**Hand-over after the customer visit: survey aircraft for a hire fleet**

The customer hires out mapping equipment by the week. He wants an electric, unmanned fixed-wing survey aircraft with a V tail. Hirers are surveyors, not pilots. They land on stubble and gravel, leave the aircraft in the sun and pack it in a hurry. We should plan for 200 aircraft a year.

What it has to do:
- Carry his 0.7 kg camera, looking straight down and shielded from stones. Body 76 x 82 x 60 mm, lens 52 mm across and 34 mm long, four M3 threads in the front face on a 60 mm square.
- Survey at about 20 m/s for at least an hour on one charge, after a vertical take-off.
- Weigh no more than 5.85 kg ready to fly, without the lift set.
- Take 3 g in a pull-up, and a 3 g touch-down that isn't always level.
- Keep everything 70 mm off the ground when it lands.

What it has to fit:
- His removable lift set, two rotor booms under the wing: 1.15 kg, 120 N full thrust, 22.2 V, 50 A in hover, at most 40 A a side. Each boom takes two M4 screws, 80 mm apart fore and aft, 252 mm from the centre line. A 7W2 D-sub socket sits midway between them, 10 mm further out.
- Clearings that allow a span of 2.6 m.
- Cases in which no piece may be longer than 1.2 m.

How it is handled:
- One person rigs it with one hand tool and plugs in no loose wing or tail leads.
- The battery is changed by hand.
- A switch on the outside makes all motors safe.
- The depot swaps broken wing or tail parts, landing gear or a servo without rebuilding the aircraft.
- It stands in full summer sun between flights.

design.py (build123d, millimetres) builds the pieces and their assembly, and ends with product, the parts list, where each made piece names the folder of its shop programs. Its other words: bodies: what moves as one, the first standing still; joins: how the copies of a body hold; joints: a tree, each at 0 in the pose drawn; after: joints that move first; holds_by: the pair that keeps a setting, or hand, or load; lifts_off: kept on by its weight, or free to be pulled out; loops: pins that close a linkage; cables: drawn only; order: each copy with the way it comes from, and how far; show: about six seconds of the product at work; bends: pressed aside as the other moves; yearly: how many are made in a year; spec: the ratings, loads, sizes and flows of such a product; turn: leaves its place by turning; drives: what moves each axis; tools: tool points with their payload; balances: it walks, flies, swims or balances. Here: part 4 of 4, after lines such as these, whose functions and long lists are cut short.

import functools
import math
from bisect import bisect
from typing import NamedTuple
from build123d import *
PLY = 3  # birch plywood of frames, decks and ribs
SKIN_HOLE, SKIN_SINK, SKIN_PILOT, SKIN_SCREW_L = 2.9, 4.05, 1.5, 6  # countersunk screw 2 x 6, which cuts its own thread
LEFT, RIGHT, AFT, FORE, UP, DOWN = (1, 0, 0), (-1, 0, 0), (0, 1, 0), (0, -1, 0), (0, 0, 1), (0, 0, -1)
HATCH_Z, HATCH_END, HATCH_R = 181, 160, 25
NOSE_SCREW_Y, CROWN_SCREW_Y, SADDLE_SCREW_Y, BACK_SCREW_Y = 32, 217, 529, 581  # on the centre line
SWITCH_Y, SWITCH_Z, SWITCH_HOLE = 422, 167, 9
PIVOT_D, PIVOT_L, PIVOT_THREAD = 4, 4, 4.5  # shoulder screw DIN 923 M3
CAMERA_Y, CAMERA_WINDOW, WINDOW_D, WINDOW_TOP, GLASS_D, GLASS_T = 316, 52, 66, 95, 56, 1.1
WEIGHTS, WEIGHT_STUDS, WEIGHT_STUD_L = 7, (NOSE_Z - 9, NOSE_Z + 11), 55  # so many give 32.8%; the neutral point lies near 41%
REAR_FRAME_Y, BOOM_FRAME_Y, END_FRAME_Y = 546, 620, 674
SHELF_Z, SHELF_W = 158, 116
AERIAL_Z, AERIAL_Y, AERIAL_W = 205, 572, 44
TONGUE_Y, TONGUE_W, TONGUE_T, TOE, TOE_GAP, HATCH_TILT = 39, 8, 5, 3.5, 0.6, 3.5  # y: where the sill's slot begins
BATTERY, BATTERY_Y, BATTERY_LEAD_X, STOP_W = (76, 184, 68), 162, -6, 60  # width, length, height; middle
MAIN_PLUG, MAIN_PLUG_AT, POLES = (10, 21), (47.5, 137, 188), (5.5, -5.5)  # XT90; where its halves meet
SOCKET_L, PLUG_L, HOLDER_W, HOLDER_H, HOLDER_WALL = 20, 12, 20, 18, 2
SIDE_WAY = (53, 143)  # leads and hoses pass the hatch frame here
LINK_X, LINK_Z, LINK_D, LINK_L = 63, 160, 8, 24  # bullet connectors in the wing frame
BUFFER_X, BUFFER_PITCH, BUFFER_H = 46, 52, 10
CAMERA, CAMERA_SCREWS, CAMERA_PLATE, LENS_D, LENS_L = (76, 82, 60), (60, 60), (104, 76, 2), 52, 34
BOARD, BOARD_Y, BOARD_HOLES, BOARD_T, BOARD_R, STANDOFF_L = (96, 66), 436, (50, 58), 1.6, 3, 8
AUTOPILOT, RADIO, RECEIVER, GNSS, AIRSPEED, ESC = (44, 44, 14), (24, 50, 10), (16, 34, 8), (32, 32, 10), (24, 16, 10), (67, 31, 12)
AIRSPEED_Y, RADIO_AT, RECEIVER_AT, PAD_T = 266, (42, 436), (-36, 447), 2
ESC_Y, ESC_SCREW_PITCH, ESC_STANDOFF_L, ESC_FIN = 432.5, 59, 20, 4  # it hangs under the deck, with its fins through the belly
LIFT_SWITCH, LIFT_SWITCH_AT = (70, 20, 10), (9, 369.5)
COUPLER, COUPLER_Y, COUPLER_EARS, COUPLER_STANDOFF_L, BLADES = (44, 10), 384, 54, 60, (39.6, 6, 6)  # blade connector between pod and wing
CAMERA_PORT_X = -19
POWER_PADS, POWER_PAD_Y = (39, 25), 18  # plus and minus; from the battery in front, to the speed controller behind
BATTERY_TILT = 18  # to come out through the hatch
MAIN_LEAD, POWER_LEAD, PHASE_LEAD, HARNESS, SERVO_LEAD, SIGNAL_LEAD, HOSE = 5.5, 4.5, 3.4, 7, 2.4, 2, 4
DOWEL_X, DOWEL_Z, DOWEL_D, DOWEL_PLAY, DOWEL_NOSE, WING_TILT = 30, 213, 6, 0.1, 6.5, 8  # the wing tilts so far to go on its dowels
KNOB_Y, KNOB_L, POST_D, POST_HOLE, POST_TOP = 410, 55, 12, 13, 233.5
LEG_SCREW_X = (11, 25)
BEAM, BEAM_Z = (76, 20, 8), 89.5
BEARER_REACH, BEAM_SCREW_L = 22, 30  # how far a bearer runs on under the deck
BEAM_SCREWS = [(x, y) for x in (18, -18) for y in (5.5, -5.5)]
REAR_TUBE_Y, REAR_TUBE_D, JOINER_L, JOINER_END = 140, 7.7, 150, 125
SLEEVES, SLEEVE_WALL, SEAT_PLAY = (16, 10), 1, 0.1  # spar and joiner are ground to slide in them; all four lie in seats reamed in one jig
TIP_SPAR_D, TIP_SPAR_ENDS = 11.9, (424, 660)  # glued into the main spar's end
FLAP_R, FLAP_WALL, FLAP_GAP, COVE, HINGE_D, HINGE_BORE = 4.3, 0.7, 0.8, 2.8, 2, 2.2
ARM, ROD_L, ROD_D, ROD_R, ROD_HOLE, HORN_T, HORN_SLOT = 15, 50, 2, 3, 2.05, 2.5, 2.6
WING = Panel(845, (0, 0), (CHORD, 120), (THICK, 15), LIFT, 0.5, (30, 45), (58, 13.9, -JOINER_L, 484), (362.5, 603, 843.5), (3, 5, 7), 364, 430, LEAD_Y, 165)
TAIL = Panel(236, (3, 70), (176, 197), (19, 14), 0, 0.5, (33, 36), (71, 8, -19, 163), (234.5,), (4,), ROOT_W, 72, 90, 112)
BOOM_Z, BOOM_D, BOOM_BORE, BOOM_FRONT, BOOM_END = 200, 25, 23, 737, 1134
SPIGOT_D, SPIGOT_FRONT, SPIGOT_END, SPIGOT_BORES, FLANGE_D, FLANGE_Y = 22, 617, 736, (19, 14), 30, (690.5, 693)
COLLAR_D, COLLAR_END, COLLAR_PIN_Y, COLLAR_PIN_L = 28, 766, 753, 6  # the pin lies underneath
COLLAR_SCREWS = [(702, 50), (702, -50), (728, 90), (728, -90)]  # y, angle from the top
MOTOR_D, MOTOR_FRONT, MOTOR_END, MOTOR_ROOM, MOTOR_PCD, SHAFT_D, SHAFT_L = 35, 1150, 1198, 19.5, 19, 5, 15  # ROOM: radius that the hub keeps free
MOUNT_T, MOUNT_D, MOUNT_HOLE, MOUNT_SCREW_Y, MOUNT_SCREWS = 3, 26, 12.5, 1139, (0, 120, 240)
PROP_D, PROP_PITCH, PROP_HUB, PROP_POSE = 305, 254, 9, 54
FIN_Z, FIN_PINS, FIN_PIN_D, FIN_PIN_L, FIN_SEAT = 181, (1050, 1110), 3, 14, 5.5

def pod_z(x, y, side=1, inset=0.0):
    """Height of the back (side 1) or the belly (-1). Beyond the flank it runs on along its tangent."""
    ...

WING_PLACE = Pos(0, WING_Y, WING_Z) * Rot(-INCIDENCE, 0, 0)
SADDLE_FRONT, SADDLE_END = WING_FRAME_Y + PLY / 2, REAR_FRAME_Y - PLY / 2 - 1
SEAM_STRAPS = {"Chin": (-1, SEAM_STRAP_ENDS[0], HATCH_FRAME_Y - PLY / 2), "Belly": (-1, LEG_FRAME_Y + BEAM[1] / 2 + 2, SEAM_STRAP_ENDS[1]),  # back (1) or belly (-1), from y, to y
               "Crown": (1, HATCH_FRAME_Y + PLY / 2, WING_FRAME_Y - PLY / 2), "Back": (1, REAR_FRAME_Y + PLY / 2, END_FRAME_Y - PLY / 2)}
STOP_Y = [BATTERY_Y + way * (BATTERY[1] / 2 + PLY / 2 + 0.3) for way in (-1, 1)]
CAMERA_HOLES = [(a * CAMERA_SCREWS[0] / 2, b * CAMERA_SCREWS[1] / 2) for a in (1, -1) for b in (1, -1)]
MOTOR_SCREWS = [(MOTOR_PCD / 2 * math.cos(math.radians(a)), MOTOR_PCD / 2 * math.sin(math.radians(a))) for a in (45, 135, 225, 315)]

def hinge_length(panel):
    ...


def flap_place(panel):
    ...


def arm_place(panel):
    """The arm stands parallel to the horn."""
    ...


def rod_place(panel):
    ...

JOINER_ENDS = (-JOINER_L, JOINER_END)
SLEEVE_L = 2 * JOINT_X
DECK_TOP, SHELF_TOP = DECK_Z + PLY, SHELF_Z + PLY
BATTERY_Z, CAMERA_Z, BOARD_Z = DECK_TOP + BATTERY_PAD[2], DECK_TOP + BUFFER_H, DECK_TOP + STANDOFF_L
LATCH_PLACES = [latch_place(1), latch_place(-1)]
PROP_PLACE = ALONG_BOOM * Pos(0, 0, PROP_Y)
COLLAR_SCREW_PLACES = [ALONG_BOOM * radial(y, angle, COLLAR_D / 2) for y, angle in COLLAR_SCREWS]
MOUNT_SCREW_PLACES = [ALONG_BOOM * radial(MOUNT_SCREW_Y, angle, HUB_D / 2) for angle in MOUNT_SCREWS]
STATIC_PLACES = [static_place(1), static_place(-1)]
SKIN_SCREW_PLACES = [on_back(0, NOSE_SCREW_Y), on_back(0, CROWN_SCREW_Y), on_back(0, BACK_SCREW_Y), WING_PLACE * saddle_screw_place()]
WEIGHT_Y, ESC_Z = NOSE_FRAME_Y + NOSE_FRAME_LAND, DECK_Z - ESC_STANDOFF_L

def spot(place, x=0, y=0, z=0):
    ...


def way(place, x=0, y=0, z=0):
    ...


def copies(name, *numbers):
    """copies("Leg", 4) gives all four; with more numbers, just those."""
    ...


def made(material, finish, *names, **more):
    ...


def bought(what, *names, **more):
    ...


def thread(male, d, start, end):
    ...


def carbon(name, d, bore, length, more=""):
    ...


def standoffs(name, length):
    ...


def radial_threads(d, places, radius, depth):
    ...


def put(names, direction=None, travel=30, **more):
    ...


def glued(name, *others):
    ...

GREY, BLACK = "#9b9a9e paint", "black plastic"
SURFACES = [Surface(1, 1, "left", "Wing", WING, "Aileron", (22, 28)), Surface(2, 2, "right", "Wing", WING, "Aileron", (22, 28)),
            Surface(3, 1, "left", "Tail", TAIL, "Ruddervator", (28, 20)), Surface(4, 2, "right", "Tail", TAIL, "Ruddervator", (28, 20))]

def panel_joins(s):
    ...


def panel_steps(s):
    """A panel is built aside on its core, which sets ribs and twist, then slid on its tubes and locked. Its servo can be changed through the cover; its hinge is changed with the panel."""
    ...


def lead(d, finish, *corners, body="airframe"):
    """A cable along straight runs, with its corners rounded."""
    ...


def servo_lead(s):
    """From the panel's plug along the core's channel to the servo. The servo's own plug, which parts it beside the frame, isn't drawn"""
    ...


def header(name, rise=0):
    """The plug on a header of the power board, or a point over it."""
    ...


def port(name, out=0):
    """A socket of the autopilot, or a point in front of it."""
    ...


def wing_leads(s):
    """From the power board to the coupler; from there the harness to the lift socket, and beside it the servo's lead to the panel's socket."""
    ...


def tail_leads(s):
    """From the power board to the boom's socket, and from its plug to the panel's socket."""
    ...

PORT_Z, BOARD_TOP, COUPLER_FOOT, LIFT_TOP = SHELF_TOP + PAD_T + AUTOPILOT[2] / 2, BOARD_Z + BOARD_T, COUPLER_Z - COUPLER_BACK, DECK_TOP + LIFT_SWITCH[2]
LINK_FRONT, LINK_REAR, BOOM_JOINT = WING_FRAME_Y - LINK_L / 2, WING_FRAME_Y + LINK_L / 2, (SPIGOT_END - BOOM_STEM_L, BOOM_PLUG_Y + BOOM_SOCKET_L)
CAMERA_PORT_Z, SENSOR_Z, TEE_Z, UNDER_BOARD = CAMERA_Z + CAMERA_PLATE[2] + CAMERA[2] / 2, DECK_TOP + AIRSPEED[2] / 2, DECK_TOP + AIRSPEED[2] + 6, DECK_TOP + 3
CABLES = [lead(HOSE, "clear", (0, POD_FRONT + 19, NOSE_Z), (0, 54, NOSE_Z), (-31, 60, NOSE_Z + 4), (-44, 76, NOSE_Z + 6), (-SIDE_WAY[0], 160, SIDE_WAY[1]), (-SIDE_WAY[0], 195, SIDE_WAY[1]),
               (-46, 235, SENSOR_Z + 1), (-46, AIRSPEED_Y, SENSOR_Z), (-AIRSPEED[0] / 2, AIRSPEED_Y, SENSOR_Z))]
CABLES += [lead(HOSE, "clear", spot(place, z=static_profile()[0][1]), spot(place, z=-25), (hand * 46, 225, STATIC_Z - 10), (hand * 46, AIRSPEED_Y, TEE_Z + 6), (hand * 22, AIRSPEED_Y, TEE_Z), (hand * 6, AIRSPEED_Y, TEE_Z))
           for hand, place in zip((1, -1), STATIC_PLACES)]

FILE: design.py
# colour, pole, pad of the board, then x of the lift switch's terminals: from the battery, to the board, to the wing
for colour, pole, pad, inlet, tap, outlet in zip(("red rubber", "black rubber"), POLES, POWER_PADS, (3, 11), (36, 19), (-4, -12)):
    (x, y, z), link, low, front, rear = MAIN_PLUG_AT, LINK_Z + pole, SIDE_WAY[1] - 1 + 0.7 * pole, BOARD_Y - POWER_PAD_Y, BOARD_Y + POWER_PAD_Y
    y, arch, row = y + pole, z + PLUG_L + 18, LIFT_SWITCH_AT[1] + 5
    CABLES += [lead(MAIN_LEAD, colour, (BATTERY_LEAD_X, y, BATTERY_Z + BATTERY[2]), (BATTERY_LEAD_X, y, arch), (x, y, arch), (x, y, z + PLUG_L)),
               lead(MAIN_LEAD, colour, (x, y, z - SOCKET_L), (x, y, low), (SIDE_WAY[0] + 1, 192, low), (LINK_X, LINK_FRONT - 14, link), (LINK_X, LINK_FRONT, link)),
               lead(MAIN_LEAD, colour, (LINK_X, LINK_REAR, link), (LINK_X, LINK_REAR + 20, link), (54, row - 10, link), (inlet, row - 10, link), (inlet, row - 10, LIFT_TOP)),
               lead(MAIN_LEAD, colour, (outlet, row, LIFT_TOP), (outlet, row, LIFT_TOP + 10), (outlet, COUPLER_Y, COUPLER_FOOT - 10), (outlet, COUPLER_Y, COUPLER_FOOT)),
               lead(POWER_LEAD, colour, (tap, row, LIFT_TOP), (tap, row, 147), (pad, front, 147), (pad, front, BOARD_TOP)),
               lead(POWER_LEAD, colour, (pad, rear, BOARD_Z), (pad, rear, BOARD_Z - 10), (pad - 14, rear, ESC_Z + 10 + 0.4 * pole), (10 + 0.55 * pole, ESC_Y + 4 + pole, ESC_Z))]
for colour, d, lane, x, z in (("red rubber", PHASE_LEAD, -13.5, -3, -3), ("yellow rubber", PHASE_LEAD, -9.5, 0, 0.6), ("black rubber", PHASE_LEAD, -5.5, 3, -3), ("white rubber", SIGNAL_LEAD, 5, 0, 4.6)):
    CABLES += [lead(d, colour, (lane, ESC_Y + 8, ESC_Z), (lane, ESC_Y + 8, UNDER_BOARD), (lane, 500, UNDER_BOARD), (2 * x, REAR_FRAME_Y, 147 + z), (x, SPIGOT_FRONT - 16, BOOM_Z + z), (x, BOOM_JOINT[0], BOOM_Z + z)),
               lead(d, colour, (x, BOOM_JOINT[1], BOOM_Z + z), (x, MOTOR_FRONT, BOOM_Z + z))]
CABLES += [cable for s in SURFACES for cable in (*(wing_leads if s.panel is WING else tail_leads)(s), servo_lead(s))]
CABLES += [lead(SIGNAL_LEAD, "black rubber", *corners) for corners in (
    [header("signals"), header("signals", 10), (-3, 403.5, 156), port("signals", 11), port("signals")],
    [header("avionics"), header("avionics", 10), (-14, 469, 150), port("avionics", 11), port("avionics")],
    [header("switch"), header("switch", 10), (-42, 404, 152), (-42, 404, SWITCH_Z), (-47, SWITCH_Y - 6, SWITCH_Z)],
    [(-51, SWITCH_Y - 6, SWITCH_Z - 2), (-50, 386, SWITCH_Z - 2), (-42, 370, 145), (-42, 370, SENSOR_Z), (LIFT_SWITCH_AT[0] - LIFT_SWITCH[0] / 2, 370, SENSOR_Z)],
    [header("throttle"), header("throttle", 8), (-36, 480, 143), (-32, 480, UNDER_BOARD), (-33, 455, UNDER_BOARD), (-12, 428, UNDER_BOARD), (-10, 424, ESC_Z)],
    [port("radio"), port("radio", 11), (RADIO_AT[0], 470, SHELF_TOP + 5), (RADIO_AT[0], RADIO_AT[1] + RADIO[1] / 2, SHELF_TOP + 5)],
    [port("receiver"), port("receiver", 14), (RECEIVER_AT[0], RECEIVER_AT[1] - RECEIVER[1] / 2, SHELF_TOP + 4)],
    [port("satellite"), port("satellite", 47), (8, 520, 193), (28, 538, 193), (28, 556, 193), (28, AERIAL_Y, AERIAL_Z + 8), (GNSS[0] / 2, AERIAL_Y, AERIAL_Z + 8)],
    [port("camera"), port("camera", 12), (CAMERA_PORT_X, 390, 167), (CAMERA_PORT_X, 370, CAMERA_PORT_Z), (CAMERA_PORT_X, CAMERA_Y + CAMERA[1] / 2, CAMERA_PORT_Z)],
    [port("lift switch"), port("lift switch", 10), (7, 403, 140), (7, 392, SENSOR_Z), (7, LIFT_SWITCH_AT[1] + LIFT_SWITCH[1] / 2, SENSOR_Z)],
    [port("lift"), port("lift", 10), (16, COUPLER_Y, COUPLER_FOOT - 10), (16, COUPLER_Y, COUPLER_FOOT)],
    [port("airspeed"), port("airspeed", 10), (-38, 392, 172), (-46, 360, 172), (-46, 300, 172), (-44, 270, 172), (30, 271, 160), (30, 270, SENSOR_Z), (AIRSPEED[0] / 2, AIRSPEED_Y, SENSOR_Z)])]

STRAP_COPIES = [f"{name} strap-1" for name in SEAM_STRAPS]
HATCH_PIVOT, WING_PIVOT = [0, NOSE_SCREW_Y - 2.5, HATCH_Z], [0, SADDLE_FRONT, round(pod_z(0, SADDLE_FRONT))]

product = {
    "name": "Fixed-wing V-tail survey aircraft",
    "yearly": 200,
    "pieces": {
        **made("ABS", GREY, "Pod left", "Pod right", "Hatch", "Saddle", "Centre lower left", "Centre lower right", "Aileron", "Ruddervator", "Servo cover"),
        **made("ABS", GREY, *[f"{kind} {skin} {side}" for kind in ("Wing", "Tail") for skin in ("upper", "lower") for side in ("left", "right")]),
        **made("ASA", GREY, "Tail hub", "Fin", "Wing tip left", "Wing tip right", "Tail tip", "Scoop"),
        **made("ABS", "dark grey plastic", *[f"{name} strap" for name in SEAM_STRAPS]),
        **made("ASA", "dark grey plastic", "Screw pad", "Saddle cleat", "Socket holder"),
        **made("foam", "#d9dde2 foam", "Wing core left", "Wing core right", "Centre core", "Tail core"),  # rigid, closed cells
        **made("ASA", "dark grey plastic", "Nose frame", "Window frame", "Latch", "Latch bridge", "Hatch tongue", "Wing root left", "Wing root right", "Tail root", "End rib left", "End rib right"),
        **made("ASA", "dark grey plastic", *[f"{kind} servo frame {side}" for kind in ("Wing", "Tail") for side in ("left", "right")]),
        **made("plywood", "plywood", *[f"{name} frame" for name in ("Hatch", "Wing", "Mid", "Leg", "Rear", "Boom", "End")]),
        **made("plywood", "plywood", "Keel", "Deck", "Battery stop", "Shelf", "Spine", "Aerial shelf", "Sill", "Hatch rim"),
        **made("plywood", "plywood", "Root rib", "Front former", "Nut bar", "Rear former", "Wing plate", "Coupler plate"),
        **made("plywood", "plywood", *[f"Wing rib {k}" for k in WING.stations], *[f"Tail rib {k}" for k in TAIL.stations]),
        **made("beech", "beech", "Leg bearer"),
        **made("spruce", "spruce", "Wing shroud", "Tail shroud"),
        **made("ABS", BLACK, "Horn"),
        **made("stainless steel 304", "stainless steel", "Pushrod"),
        **made("mild steel S235", "zinc steel", "Trim weight"),
        **made("aluminium 7075-T6", GREY, "Leg"),
        **made("aluminium 5052-H32", "aluminium", "Camera plate"),
        **made("aluminium 6061-T6", "aluminium", "Pitot probe", "Wing post", "Wing dowel"),
        **made("aluminium 6061-T6", "#86858a anodised aluminium", "Static port", "Motor mount"),
        **made("aluminium 6061-T6", "#2e2e30 anodised aluminium", "Collar"),
        **made("aluminium 6061-T6", "aluminium", "Leg beam",
               threads=[thread(False, 4, (x, y, 0), (x, y, BEAM[2])) for x, y in [(way * x, 0) for x in LEG_SCREW_X for way in (1, -1)] + BEAM_SCREWS]),
        **made("aluminium 6061-T6", "aluminium", "Spigot", threads=radial_threads(3, COLLAR_SCREWS, SPIGOT_D / 2, 4)),
        **made("aluminium 6061-T6", "aluminium", "Boom ferrule", threads=radial_threads(3, [(MOUNT_SCREW_Y, angle) for angle in MOUNT_SCREWS], MOUNT_D / 2, 6)),
        **made("aluminium 7075-T6", "aluminium", "Propeller driver"),
        **made("FR4", "green plastic", "Power board"),
        **carbon("Boom", BOOM_D, BOOM_BORE, BOOM_END - BOOM_FRONT, ", drilled"),
        **carbon("Main sleeve", SLEEVES[0], SLEEVES[0] - 2 * SLEEVE_WALL, SLEEVE_L, ", wound on a ground mandrel, bore +0.05"),
        **carbon("Rear sleeve", SLEEVES[1], SLEEVES[1] - 2 * SLEEVE_WALL, SLEEVE_L, ", wound on a ground mandrel, bore +0.05"),
        **carbon("Wing spar", WING.spar[1], round(WING.spar[1]) - 2, WING.spar[3] - WING.spar[2]),
        **carbon("Rear joiner", REAR_TUBE_D, round(REAR_TUBE_D) - 2, JOINER_ENDS[1] - JOINER_ENDS[0]),
        **carbon("Tip spar", TIP_SPAR_D, round(TIP_SPAR_D) - 2, TIP_SPAR_ENDS[1] - TIP_SPAR_ENDS[0]),
        **carbon("Tail spar", TAIL.spar[1], TAIL.spar[1] - 2, TAIL.spar[3] - TAIL.spar[2]),
        **carbon("Wing hinge rod", HINGE_D, 0, hinge_length(WING)),
        **carbon("Tail hinge rod", HINGE_D, 0, hinge_length(TAIL)),
        **bought("thin digital wing servo 23 x 12 x 27, steel gears, 6 V, 0.45 N m, 1.2 A at stall", "Servo", finish=BLACK, grams=18),
        **bought("thin digital wing servo 23 x 12 x 27, steel gears, 6 V, 0.45 N m, 1.2 A at stall", "Servo arm", finish=BLACK, grams=2),
        **bought(MOTOR := "brushless outrunner motor 35 x 48 with Hall sensors and index, 500 rpm/V, 22.2 V 750 W, shaft 5", "Motor", finish="#9b9a9e anodised aluminium", grams=105,
                 threads=[thread(False, 3, (x, y, MOTOR_FRONT), (x, y, MOTOR_FRONT + 6)) for x, y in MOTOR_SCREWS]),
        **bought(MOTOR, "Motor shaft", finish="#9b9a9e anodised aluminium", grams=65),
        **bought("pusher propeller 12 x 10 inch, carbon fibre", "Propeller", material="carbon fibre", finish=BLACK, grams=22),
        **bought("sensored brushless speed controller 6S 80 A, sealed, opto-coupled, with bullet sockets, current limit, brake and propeller parking", "Speed controller", finish="aluminium", grams=80),
        **bought("lithium-ion battery pack 6S 22.2 V 22 Ah, 110 A, with protection board and thermistor", "Battery", finish="blue plastic", grams=2200),
        **bought("self-adhesive non-slip rubber pad 60 x 24 x 1", "Battery pad", material="rubber", finish="black rubber", grams=1.7),
        **bought("hook-and-loop strap 20 x 2 x 400", "Strap", material="fabric", finish=BLACK, grams=6, flexible=True),
        **bought("XT90-S anti-spark connector, 90 A", "Main socket", "Main plug", finish="yellow plastic", grams=8),
        **bought("gold bullet connector 5.5 mm, socket and plug in sleeves, 120 A", "Power link", finish=BLACK, grams=7),
        **bought("solid-state battery switch 30 V 120 A with current sensor and screw terminals", "Lift switch", finish="aluminium", grams=40),
        **bought("blade connector with floating socket, 22 poles of 15 A", "Coupler socket", "Coupler plug", finish=BLACK, grams=10),
        **bought("mixed D-sub socket 7W2, 2 poles of 40 A and 5 of 5 A", "Lift socket", finish="nickel", grams=11),
        **bought("keyed round connector insert 20 mm, 3 poles of 40 A and 12 of 3 A", "Boom socket", "Boom plug", finish=BLACK, grams=8),
        **bought("3-pin keyed wing connector, 5 A", "Panel plug", "Panel socket", finish="green plastic", grams=1),
        **bought("autopilot with two inertial units and barometer, 5 V 2.5 W", "Autopilot", finish=BLACK, grams=40),
        **bought("self-adhesive damping foam pad 40 x 40 x 2", "Damping pad", material="foam", finish="black foam", grams=1),
        **bought("telemetry radio 900 MHz with built-in aerial, 5 V 2 W", "Telemetry radio", finish=BLACK, grams=25),
        **bought("radio control receiver 2.4 GHz, 5 V 0.5 W", "Receiver", finish=BLACK, grams=8),
        **bought("satellite receiver with compass, 5 V 0.5 W", "Satellite receiver", finish=BLACK, grams=25),
        **bought("digital airspeed sensor with barometer on its static side, 5 V 0.1 W", "Airspeed sensor", finish=BLACK, grams=6),
        **bought("tee for silicone hose 4 x 2, nylon", "Hose tee", material="PA6", finish="white plastic", grams=0.4),
        **bought("survey camera 24 MP with 35 mm lens, 5 V 4 W", "Camera", finish=BLACK, grams=700, threads=[thread(False, 3, (x, y, 0), (x, y, 7)) for x, y in CAMERA_HOLES]),
        **bought("latching push switch, two poles, 30 V 1 A, for motor enable", "Motor switch", "Motor switch button", finish=BLACK, grams=3),
        **bought("rubber buffer mount 10 x 10 M4, two studs 10 mm", "Buffer", material="rubber", finish="black rubber", grams=4,
                 threads=[thread(True, 4, (0, 0, 0), (0, 0, -10)), thread(True, 4, (0, 0, BUFFER_H), (0, 0, BUFFER_H + 10))]),
        **standoffs("Board standoff", STANDOFF_L), **standoffs("Controller standoff", ESC_STANDOFF_L), **standoffs("Coupler standoff", COUPLER_STANDOFF_L),
        **bought(f"optical window {GLASS_D} x {GLASS_T}, coated", "Window glass", material="glass", finish="clear", grams=7),
        **bought("open cable bush for a 19 mm hole, bore 16, nylon", "Cable bush", material="PA6", finish=BLACK, grams=0.8),
        **bought("tee nut M4 x 6, four prongs, steel", "Tee nut", material="steel", finish="zinc steel", grams=2, threads=[thread(False, 4, (0, 0, 1.1), (0, 0, -4.9))]),
        **bought(f"knurled thumb screw M4 x {KNOB_L}, low, head 16 x 3.5, with locking patch", "Wing knob", material="steel", finish="blackened steel", grams=10, threads=[thread(True, 4, (0, 0, 0), (0, 0, -KNOB_L))]),
        **bought("push-on pushrod keeper clip for 2 mm wire, nylon", "Rod keeper", material="PA6", finish=BLACK, grams=0.1),
        **bought(f"ISO10642 M4x{BEAM_SCREW_L}", "Beam screw"),
        **bought(f"ROD M4x{WEIGHT_STUD_L}", "Weight stud"),
        **bought("ISO7380 M3x16", "Controller screw"),
        **bought("ISO7380 M3x6", "Collar screw", "Board screw", "Coupler screw", "Fin screw"),
        **bought("slotted shoulder screw DIN 923 M3 x 4 x 4.5", "Latch screw", material="steel", finish="blackened steel", grams=1, threads=[thread(True, 3, (0, 0, 0), (0, 0, -PIVOT_THREAD))]),
        **bought("ISO7380 M3x8", "Camera screw", "Lock screw", "Motor screw", "Mount screw"),
        **bought("ISO7380 M4x10", "Leg screw"),
        **bought("TAPPING 2.2x6.5", "Cover screw"),
        **bought(f"WOOD 2x{SKIN_SCREW_L}", "Skin screw", material="stainless steel 304", finish="blackened steel"),
        **bought("ISO4026 M3x5", "Set screw"),
        **bought("ISO4032 M3", "Board nut", "Controller nut", "Coupler nut"),
        **bought("ISO10511 M4", "Buffer nut", "Plate nut", "Weight nut"),
        **bought("ISO7040 M6", "Propeller nut"),
        **bought("ISO7089 M6", "Propeller washer"),
        **bought("ORING 4x1.5", "Latch ring"),
        **bought("FOOT 6x2", "Latch bumper"),
        **bought("INSERT M4x6", "Lift insert", "Weight insert"),
        **bought("INSERT M3x4", "Latch insert", "Lock insert", "Fin insert"),
        **bought(f"ISO2338 3x{FIN_PIN_L}", "Fin pin"),
        **bought(f"ISO2338 3x{COLLAR_PIN_L}", "Collar pin"),
    },
    "bodies": {
        "airframe": ["Deck-1"],
        "propeller": ["Motor shaft-1", "Propeller driver-1", "Set screw-1", "Propeller-1", "Propeller washer-1", "Propeller nut-1"],
        **{s.name: [f"{s.flap}-{s.copy}", f"Horn-{s.number}"] for s in SURFACES},
        **{f"{s.name} arm": [f"Servo arm-{s.number}"] for s in SURFACES},
        **{f"{s.name} rod": [f"Pushrod-{s.number}", *s.keepers()] for s in SURFACES},
        "hatch": ["Hatch-1", "Hatch rim-1", "Hatch tongue-1", "Skin screw-1", *copies("Latch bumper", 2)],
        "left latch": ["Latch-1"],
        "right latch": ["Latch-2"],
        "motor switch": ["Motor switch button-1"],
    },
    # Machine screws and plain nuts are set with medium thread-locker, which isn't listed
    "joins": [
        *[join for keel in copies("Keel", 2) for join in glued(keel, "Hatch frame-1", "Wing frame-1", "Mid frame-1", "Leg frame-1", "Deck-1", *copies("Leg beam", 2), *copies("Leg bearer", 2))],
        *glued("Deck-1", *copies("Battery stop", 2), *copies("Battery pad", 2), *copies("Buffer nut", 4), *copies("Leg bearer", 2), *copies("Coupler nut", 2), "Lift switch-1", "Airspeed sensor-1"),
        *glued("Leg bearer-1", "Leg beam-1"), *glued("Leg bearer-2", "Leg beam-2"), *glued("Airspeed sensor-1", "Hose tee-1"),
        *glued("Shelf-1", "Mid frame-1", "Leg frame-1", "Damping pad-1", "Telemetry radio-1", "Receiver-1", "Motor switch-1"),
        *glued("Damping pad-1", "Autopilot-1"),
        *glued("Spine-1", "Mid frame-1", "Leg frame-1", "Rear frame-1"),
        *glued("Aerial shelf-1", "Rear frame-1", "Boom frame-1", "Satellite receiver-1"),
        *glued("Spigot-1", "Boom frame-1", "End frame-1", "Cable bush-1", "Boom socket-1"),
        *glued("Wing frame-1", *copies("Power link", 2)),
        *glued("Hatch frame-1", "Sill-1", "Latch bridge-1"), *glued("Socket holder-1", "Hatch frame-1", "Sill-1", "Main socket-1"),
        *[join for half in ("Pod left-1", "Pod right-1")
          for join in glued(half, "Sill-1", "Latch bridge-1", "Scoop-1", *STRAP_COPIES, *[f"{name} frame-1" for name in ("Nose", "Hatch", "Wing", "Mid", "Leg", "Rear", "Boom", "End")])],
        *glued("Pod left-1", "Pod right-1", "Keel-1", "Static port-1"), *glued("Pod right-1", "Keel-2", "Static port-2"),
        *glued("Nose frame-1", "Pitot probe-1"), *glued("Crown strap-1", "Screw pad-1"), *glued("Back strap-1", "Screw pad-2"),
        *glued("Window frame-1", "Pod left-1", "Pod right-1", "Window glass-1"),
        *glued("Hatch rim-1", "Hatch-1", "Hatch tongue-1"), *glued("Hatch-1", *copies("Latch bumper", 2)),
        *[[insert, "Latch bridge-1", "press"] for insert in copies("Latch insert", 2)],  # all inserts are knurled, and melted in
        *[[insert, "Nose frame-1", "press"] for insert in copies("Weight insert", 2)],
        *[[insert, f"End rib {side}-1", "press"] for insert, side in zip(copies("Lift insert", 4), ("left", "right") * 2)],
        *[join for rib in copies("Root rib", 2) for join in glued(rib, "Front former-1", "Rear former-1", *copies("Wing plate", 2), "Coupler plate-1", "Saddle-1")],
        *[join for sleeve in ("Main sleeve-1", "Rear sleeve-1") for join in glued(sleeve, *copies("Root rib", 2), *copies("Centre core", 2), "End rib left-1", "End rib right-1")],
        *glued("Saddle-1", *copies("Centre core", 2), "End rib left-1", "End rib right-1", "Front former-1", "Rear former-1"),
        *[join for k, side in ((1, "left"), (2, "right")) for join in glued(f"Centre lower {side}-1", "Saddle-1", f"Centre core-{k}", f"End rib {side}-1")
          + glued(f"End rib {side}-1", f"Centre core-{k}", f"Panel socket-{k}", f"Lift socket-{k}") + glued(f"Root rib-{k}", f"Centre core-{k}")],
        *glued("Front former-1", "Nut bar-1"), *glued("Wing plate-1", "Wing plate-2", "Wing post-1"),
        *[join for dowel in copies("Wing dowel", 2) for join in glued(dowel, "Front former-1", "Nut bar-1")],
        *glued("Spine-1", "Tee nut-1"), *glued("Coupler plate-1", "Coupler plug-1"), *glued("Rear former-1", "Saddle cleat-1"),
        *glued("Boom-1", "Collar-1", "Tail hub-1", "Boom ferrule-1", "Boom plug-1"), *glued("Collar pin-1", "Collar-1", "Boom plug-1"),
        *glued("Tail hub-1", *copies("Fin pin", 2), "Panel socket-3", "Panel socket-4"), *[[insert, "Tail hub-1", "press"] for insert in copies("Fin insert", 4)],
        *[join for s in SURFACES for join in panel_joins(s)],
    ],
    "joints": [
        *[{"name": s.name, "type": "hinge", "on": "airframe", "moves": s.name, "at": s.spot(flap_place(s.panel)), "axis": s.axis(), "range": [-s.throw[1], s.throw[0]]} for s in SURFACES],
        *[{"name": f"{s.name} servo", "type": "hinge", "on": "airframe", "moves": f"{s.name} arm", "at": s.spot(arm_place(s.panel)), "axis": s.axis()} for s in SURFACES],
        *[{"name": f"{s.name} rod", "type": "hinge", "on": f"{s.name} arm", "moves": f"{s.name} rod", "at": s.spot(rod_place(s.panel)), "axis": s.axis()} for s in SURFACES],
        {"name": "propeller", "type": "hinge", "on": "airframe", "moves": "propeller", "at": spot(PROP_PLACE), "axis": list(AFT)},
        *[{"name": f"{side} latch", "type": "hinge", "on": "airframe", "moves": f"{side} latch", "at": spot(place), "axis": way(place, z=1), "holds_by": [f"Latch ring-{k}", f"Latch-{k}"]}
          for k, side, place in zip((1, 2), ("left", "right"), LATCH_PLACES)],
        {"name": "hatch", "type": "turn-slide", "on": "airframe", "moves": "hatch", "at": HATCH_PIVOT, "axis": list(AFT), "about": list(LEFT), "range": {"turn": [0, HATCH_TILT], "slide": [0, TOE + 0.4]},
         "lifts_off": True, "after": {"left latch": 90, "right latch": -90, "hatch.turn": HATCH_TILT}},
        {"name": "motor switch", "type": "slide", "on": "airframe", "moves": "motor switch", "at": [-SHELF_W / 2, SWITCH_Y, SWITCH_Z], "axis": list(LEFT), "range": [0, 2],
         "holds_by": ["Motor switch-1", "Motor switch button-1"]},
    ],
    "bends": [[f"Latch bumper-{k}", f"Latch-{k}"] for k in (1, 2)],
    "loops": [{"between": [f"{s.name} rod", s.name], "at": s.spot(rod_place(s.panel), y=ROD_L), "axis": s.axis()} for s in SURFACES],
    "drives": [
        *[{"joint": s.name, "by": [f"Servo-{s.number}", f"Servo arm-{s.number}"], "rated": 0.3, "peak": 0.45, "speed": 400} for s in SURFACES],
        {"joint": "propeller", "by": ["Motor-1", "Motor shaft-1"], "rated": 0.4, "peak": 0.58, "speed": 50000},
    ],
    "tools": [{"on": "Camera plate-1", "at": [0, CAMERA_Y, CAMERA_Z], "payload_kg": 0.7}],
    "balances": True,  # it flies on the wing, and rises and lands on a removable set of two rotor booms, which the hard points and lift sockets take
    # Battery rail: 6S pack, 22.2 V, 110 A, with its own overcurrent cut-out -> XT90 plug -> 10 AWG pair, parted by the power links -> input terminals
    #   of the lift switch. It carries 50 A in hover and 84 A in transition.
    # Lift rail: 22.2 V, switched and measured by the lift switch, which the motor switch's second pole cuts -> 10 AWG pair -> coupler (6 + 6 blades)
    #   -> two 14 AWG cores in each wing harness -> lift socket, 40 A a side. Four pulse lines run from the autopilot by the lift lead, two to each socket.
    # Board rail: 22.2 V, 40 A, from the lift switch's input terminals -> 12 AWG pair -> power board (shunt). A 4 A fuse on the board feeds both converters
    #   and the motor switch.
    # Drive rail: 22.2 V, switched by the board's MOSFETs, which the motor switch cuts -> 12 AWG pair -> 80 A speed controller, limited to 34 A
    #   -> three 14 AWG phases -> boom connector -> motor. The motor's Hall and index lead returns beside them, so the controller parks the blades level,
    #   107 over the fin's tip. The throttle lead comes from the autopilot by way of the board; the autopilot keeps all loads together within the XT90 plug's 90 A.
    # Servo rail: 6 V, 5 A from the board's first converter -> one three-core lead for each panel -> coupler or boom connector -> panel socket -> plug
    #   -> servo, 1.2 A each at stall.
    # Avionics rail: 5 V, 3 A from the second converter -> autopilot, which feeds and reads radio, receiver, satellite receiver, camera, lift switch and
    #   airspeed sensor by one lead each. Its five other pulse outputs return to the board by the signal lead.
    # Air: one hose joins the probe to the sensor; two join the static ports, by the tee, to its other side and its barometer.
    # Wing and boom make their contacts as they go on, so the board's own plugs stay in. Each pair and the phases are twisted; that, and the small plugs
    #   at the leads' ends, isn't drawn
    "cables": CABLES,
    "order": [
        put("Keel-1"), put("Hatch frame-1", UP, 60), put("Keel-2", DOWN), put(["Wing frame-1", "Mid frame-1", "Leg frame-1"], UP, 60),
        put("Deck-1", AFT, 480), put([*copies("Battery stop", 2), *copies("Buffer", 4), *copies("Board standoff", 4), "Lift switch-1", "Airspeed sensor-1"], UP), put("Hose tee-1", UP),
        put([*copies("Buffer nut", 4), *copies("Board nut", 4), *copies("Coupler nut", 2), *copies("Controller standoff", 2)], DOWN, 15), put(copies("Controller nut", 2), UP, 10),
        put(copies("Leg bearer", 2), DOWN), put(copies("Leg beam", 2), DOWN), put(copies("Beam screw", 8), UP, 40), put(copies("Battery pad", 2), UP, 10),
        put(copies("Strap", 2), in_place="threaded"), put(copies("Power link", 2), FORE, 20),
        put("Shelf-1", AFT, 100), put("Spine-1", AFT, 100), put("Tee nut-1", path=[[0, 0, -8], [80, 0, 0]]), put("Damping pad-1", path=[[0, 0, 1], [90, 0, 0]]), put("Autopilot-1", path=[[0, 0, 0.5], [90, 0, 0]]),
        put(["Telemetry radio-1", "Receiver-1"], UP, 50), put(["Motor switch-1", "Motor switch button-1"], UP, 50),
        put("Rear frame-1", AFT), put("Aerial shelf-1", AFT), put("Boom frame-1", AFT),
        {"group": "spigot", "steps": [put("Spigot-1"), put("End frame-1", FORE, 70), put("Boom socket-1", AFT, 10)]}, put("@spigot", AFT), put("Cable bush-1", FORE, 10),
        put("Sill-1", FORE), put("Socket holder-1", DOWN, 20), put("Main socket-1", UP), put([*STRAP_COPIES[:2], "Scoop-1"], DOWN), put(STRAP_COPIES[2:], UP), put(copies("Screw pad", 2), DOWN, 5),
        {"group": "nose", "steps": [put("Nose frame-1"), put(copies("Weight insert", 2), AFT, 10), put(copies("Weight stud", 2), AFT, 10),
                                    *[put(weight, AFT, WEIGHT_STUD_L) for weight in copies("Trim weight", WEIGHTS)], put(copies("Weight nut", 2), AFT)]},
        *[{"group": f"{side} half", "steps": [put(f"Pod {side}-1"), put(f"Static port-{k + 1}", way(STATIC_PLACES[k], z=-1), 10)]} for k, side in enumerate(("left", "right"))],
        put("@left half", LEFT, 100), put("@nose", RIGHT), put("@right half", RIGHT, 100), put("Pitot probe-1", FORE),
        put("Window frame-1", UP, 150), put("Window glass-1", UP, 150), put("Satellite receiver-1", path=[[0, 0, 0.5], [0, -60, 0], [0, 0, 40]]),
        put("Power board-1", path=[[0, 0, 13], [0, -84, 0], [0, 0, 100]]), put(copies("Board screw", 4), UP, 110),
        put(copies("Coupler standoff", 2), UP, 110), put("Coupler socket-1", UP, 60), put(copies("Coupler screw", 2), UP, 60),
        put("Speed controller-1", DOWN), put(copies("Controller screw", 2), DOWN, 20), *[put(f"Skin screw-{k + 1}", way(SKIN_SCREW_PLACES[k], z=1), 10) for k in (1, 2)],
        {"group": "camera", "steps": [put("Camera plate-1"), put("Camera-1", UP, 50), put(copies("Camera screw", 4), DOWN, 15)]},
        put("@camera", UP, 140), put(copies("Plate nut", 4), UP, 110),
        put("Latch bridge-1", path=[[0, 0, -12], [0, -60, 0], [0, 0, 40]]),
        *[put(f"Latch insert-{k + 1}", way(place, z=1), 10) for k, place in enumerate(LATCH_PLACES)],
        put(copies("Leg", 4), DOWN), put(copies("Leg screw", 8), DOWN, 15),
        {"group": "centre wing", "steps": [
            put("Root rib-1"), put(["Front former-1", "Rear former-1", "Wing plate-1"], RIGHT), put("Wing plate-2", RIGHT), put("Root rib-2", RIGHT), put("Nut bar-1", AFT), put(copies("Wing dowel", 2), FORE, 15),
            put("Wing post-1", UP), put("Coupler plate-1", DOWN), put("Coupler plug-1", DOWN), put("Saddle cleat-1", UP), put(["Main sleeve-1", "Rear sleeve-1"], LEFT, 340), put(copies("Centre core", 2), UP),
            put("End rib left-1", LEFT, 40), put("End rib right-1", RIGHT, 40), put("Panel socket-1", LEFT), put("Panel socket-2", RIGHT),
            put([*copies("Lift insert", 4), *copies("Lift socket", 2)], way(WING_PLACE, z=-1), 20),
            put("Saddle-1", UP, 50), put("Skin screw-4", way(SKIN_SCREW_PLACES[3], z=1), 10), put(["Centre lower left-1", "Centre lower right-1"], DOWN)]},
        put("@centre wing", turn={"at": WING_PIVOT, "axis": list(LEFT), "angle": WING_TILT}, path=[way(Rot(WING_TILT, 0, 0), y=DOWEL_NOSE), [0, 0, 60]]), put("Wing knob-1", UP, 60),
        {"group": "boom", "steps": [
            put("Boom-1"), put("Boom plug-1", FORE), put("Collar-1", FORE, 40), put("Collar pin-1", DOWN, 10), put("Tail hub-1", AFT, 180), put("Boom ferrule-1", AFT, 80),
            put([*copies("Fin pin", 2), *copies("Fin insert", 4)], DOWN, 15), put("Fin-1", DOWN, 10), put(copies("Fin screw", 4), DOWN, 10), *[put(f"Panel socket-{s.number}", s.way(Location(), 1)) for s in SURFACES[2:]],
            {"group": "motor", "steps": [put("Motor mount-1"), put(["Motor-1", "Motor shaft-1"], AFT), put(copies("Motor screw", 4), FORE, 25)]},
            put("@motor", AFT, 70), *[put(f"Mount screw-{k + 1}", way(place, z=1), 10) for k, place in enumerate(MOUNT_SCREW_PLACES)]]},
        put("@boom", AFT, 60), *[put(f"Collar screw-{k + 1}", way(place, z=1), 10) for k, place in enumerate(COLLAR_SCREW_PLACES)],
        *[step for s in SURFACES for step in panel_steps(s)],
        put("Battery-1", turn={"at": [0, STOP_Y[1] - PLY / 2, DECK_TOP + 10], "axis": list(RIGHT), "angle": BATTERY_TILT}, path=[way(Rot(-BATTERY_TILT, 0, 0), y=-260)]),
        put("Main plug-1", UP, 50),
        {"group": "hatch", "steps": [put("Hatch rim-1"), put("Hatch tongue-1", FORE), put("Hatch-1", UP, 60), put("Skin screw-1", way(SKIN_SCREW_PLACES[0], z=1), 10), put(copies("Latch bumper", 2), UP, 10)]},
        put("@hatch", turn={"at": HATCH_PIVOT, "axis": list(LEFT), "angle": HATCH_TILT}, path=[[0, TOE + 0.4, 0], [0, 0, 60]]),
        *[put(f"{name}-{k + 1}", way(place, z=1), 10) for k, place in enumerate(LATCH_PLACES) for name in ("Latch", "Latch ring", "Latch screw")],
        put("Propeller driver-1", AFT), put("Set screw-1", UP, 10), put("Propeller-1", AFT), put("Propeller washer-1", AFT), put("Propeller nut-1", AFT),
    ],
    "show": [
        {"move": {"left aileron": 22, "right aileron": -28, "propeller": 360}, "seconds": 1},
        {"move": {"left aileron": -28, "right aileron": 22, "propeller": 1080}, "seconds": 1},
        {"move": {"left aileron": 0, "right aileron": 0, "left ruddervator": 28, "right ruddervator": 28, "propeller": 2160}, "seconds": 1},
        {"move": {"left ruddervator": -20, "right ruddervator": -20, "propeller": 3240}, "seconds": 1},
        {"move": {"left ruddervator": 28, "right ruddervator": -20, "propeller": 4320}, "seconds": 1},
        {"move": {"left ruddervator": 0, "right ruddervator": 0, "propeller": 5400 - PROP_POSE}, "seconds": 1},
    ],
    "spec": {"grams": 5850, "volts": 22.2},
}
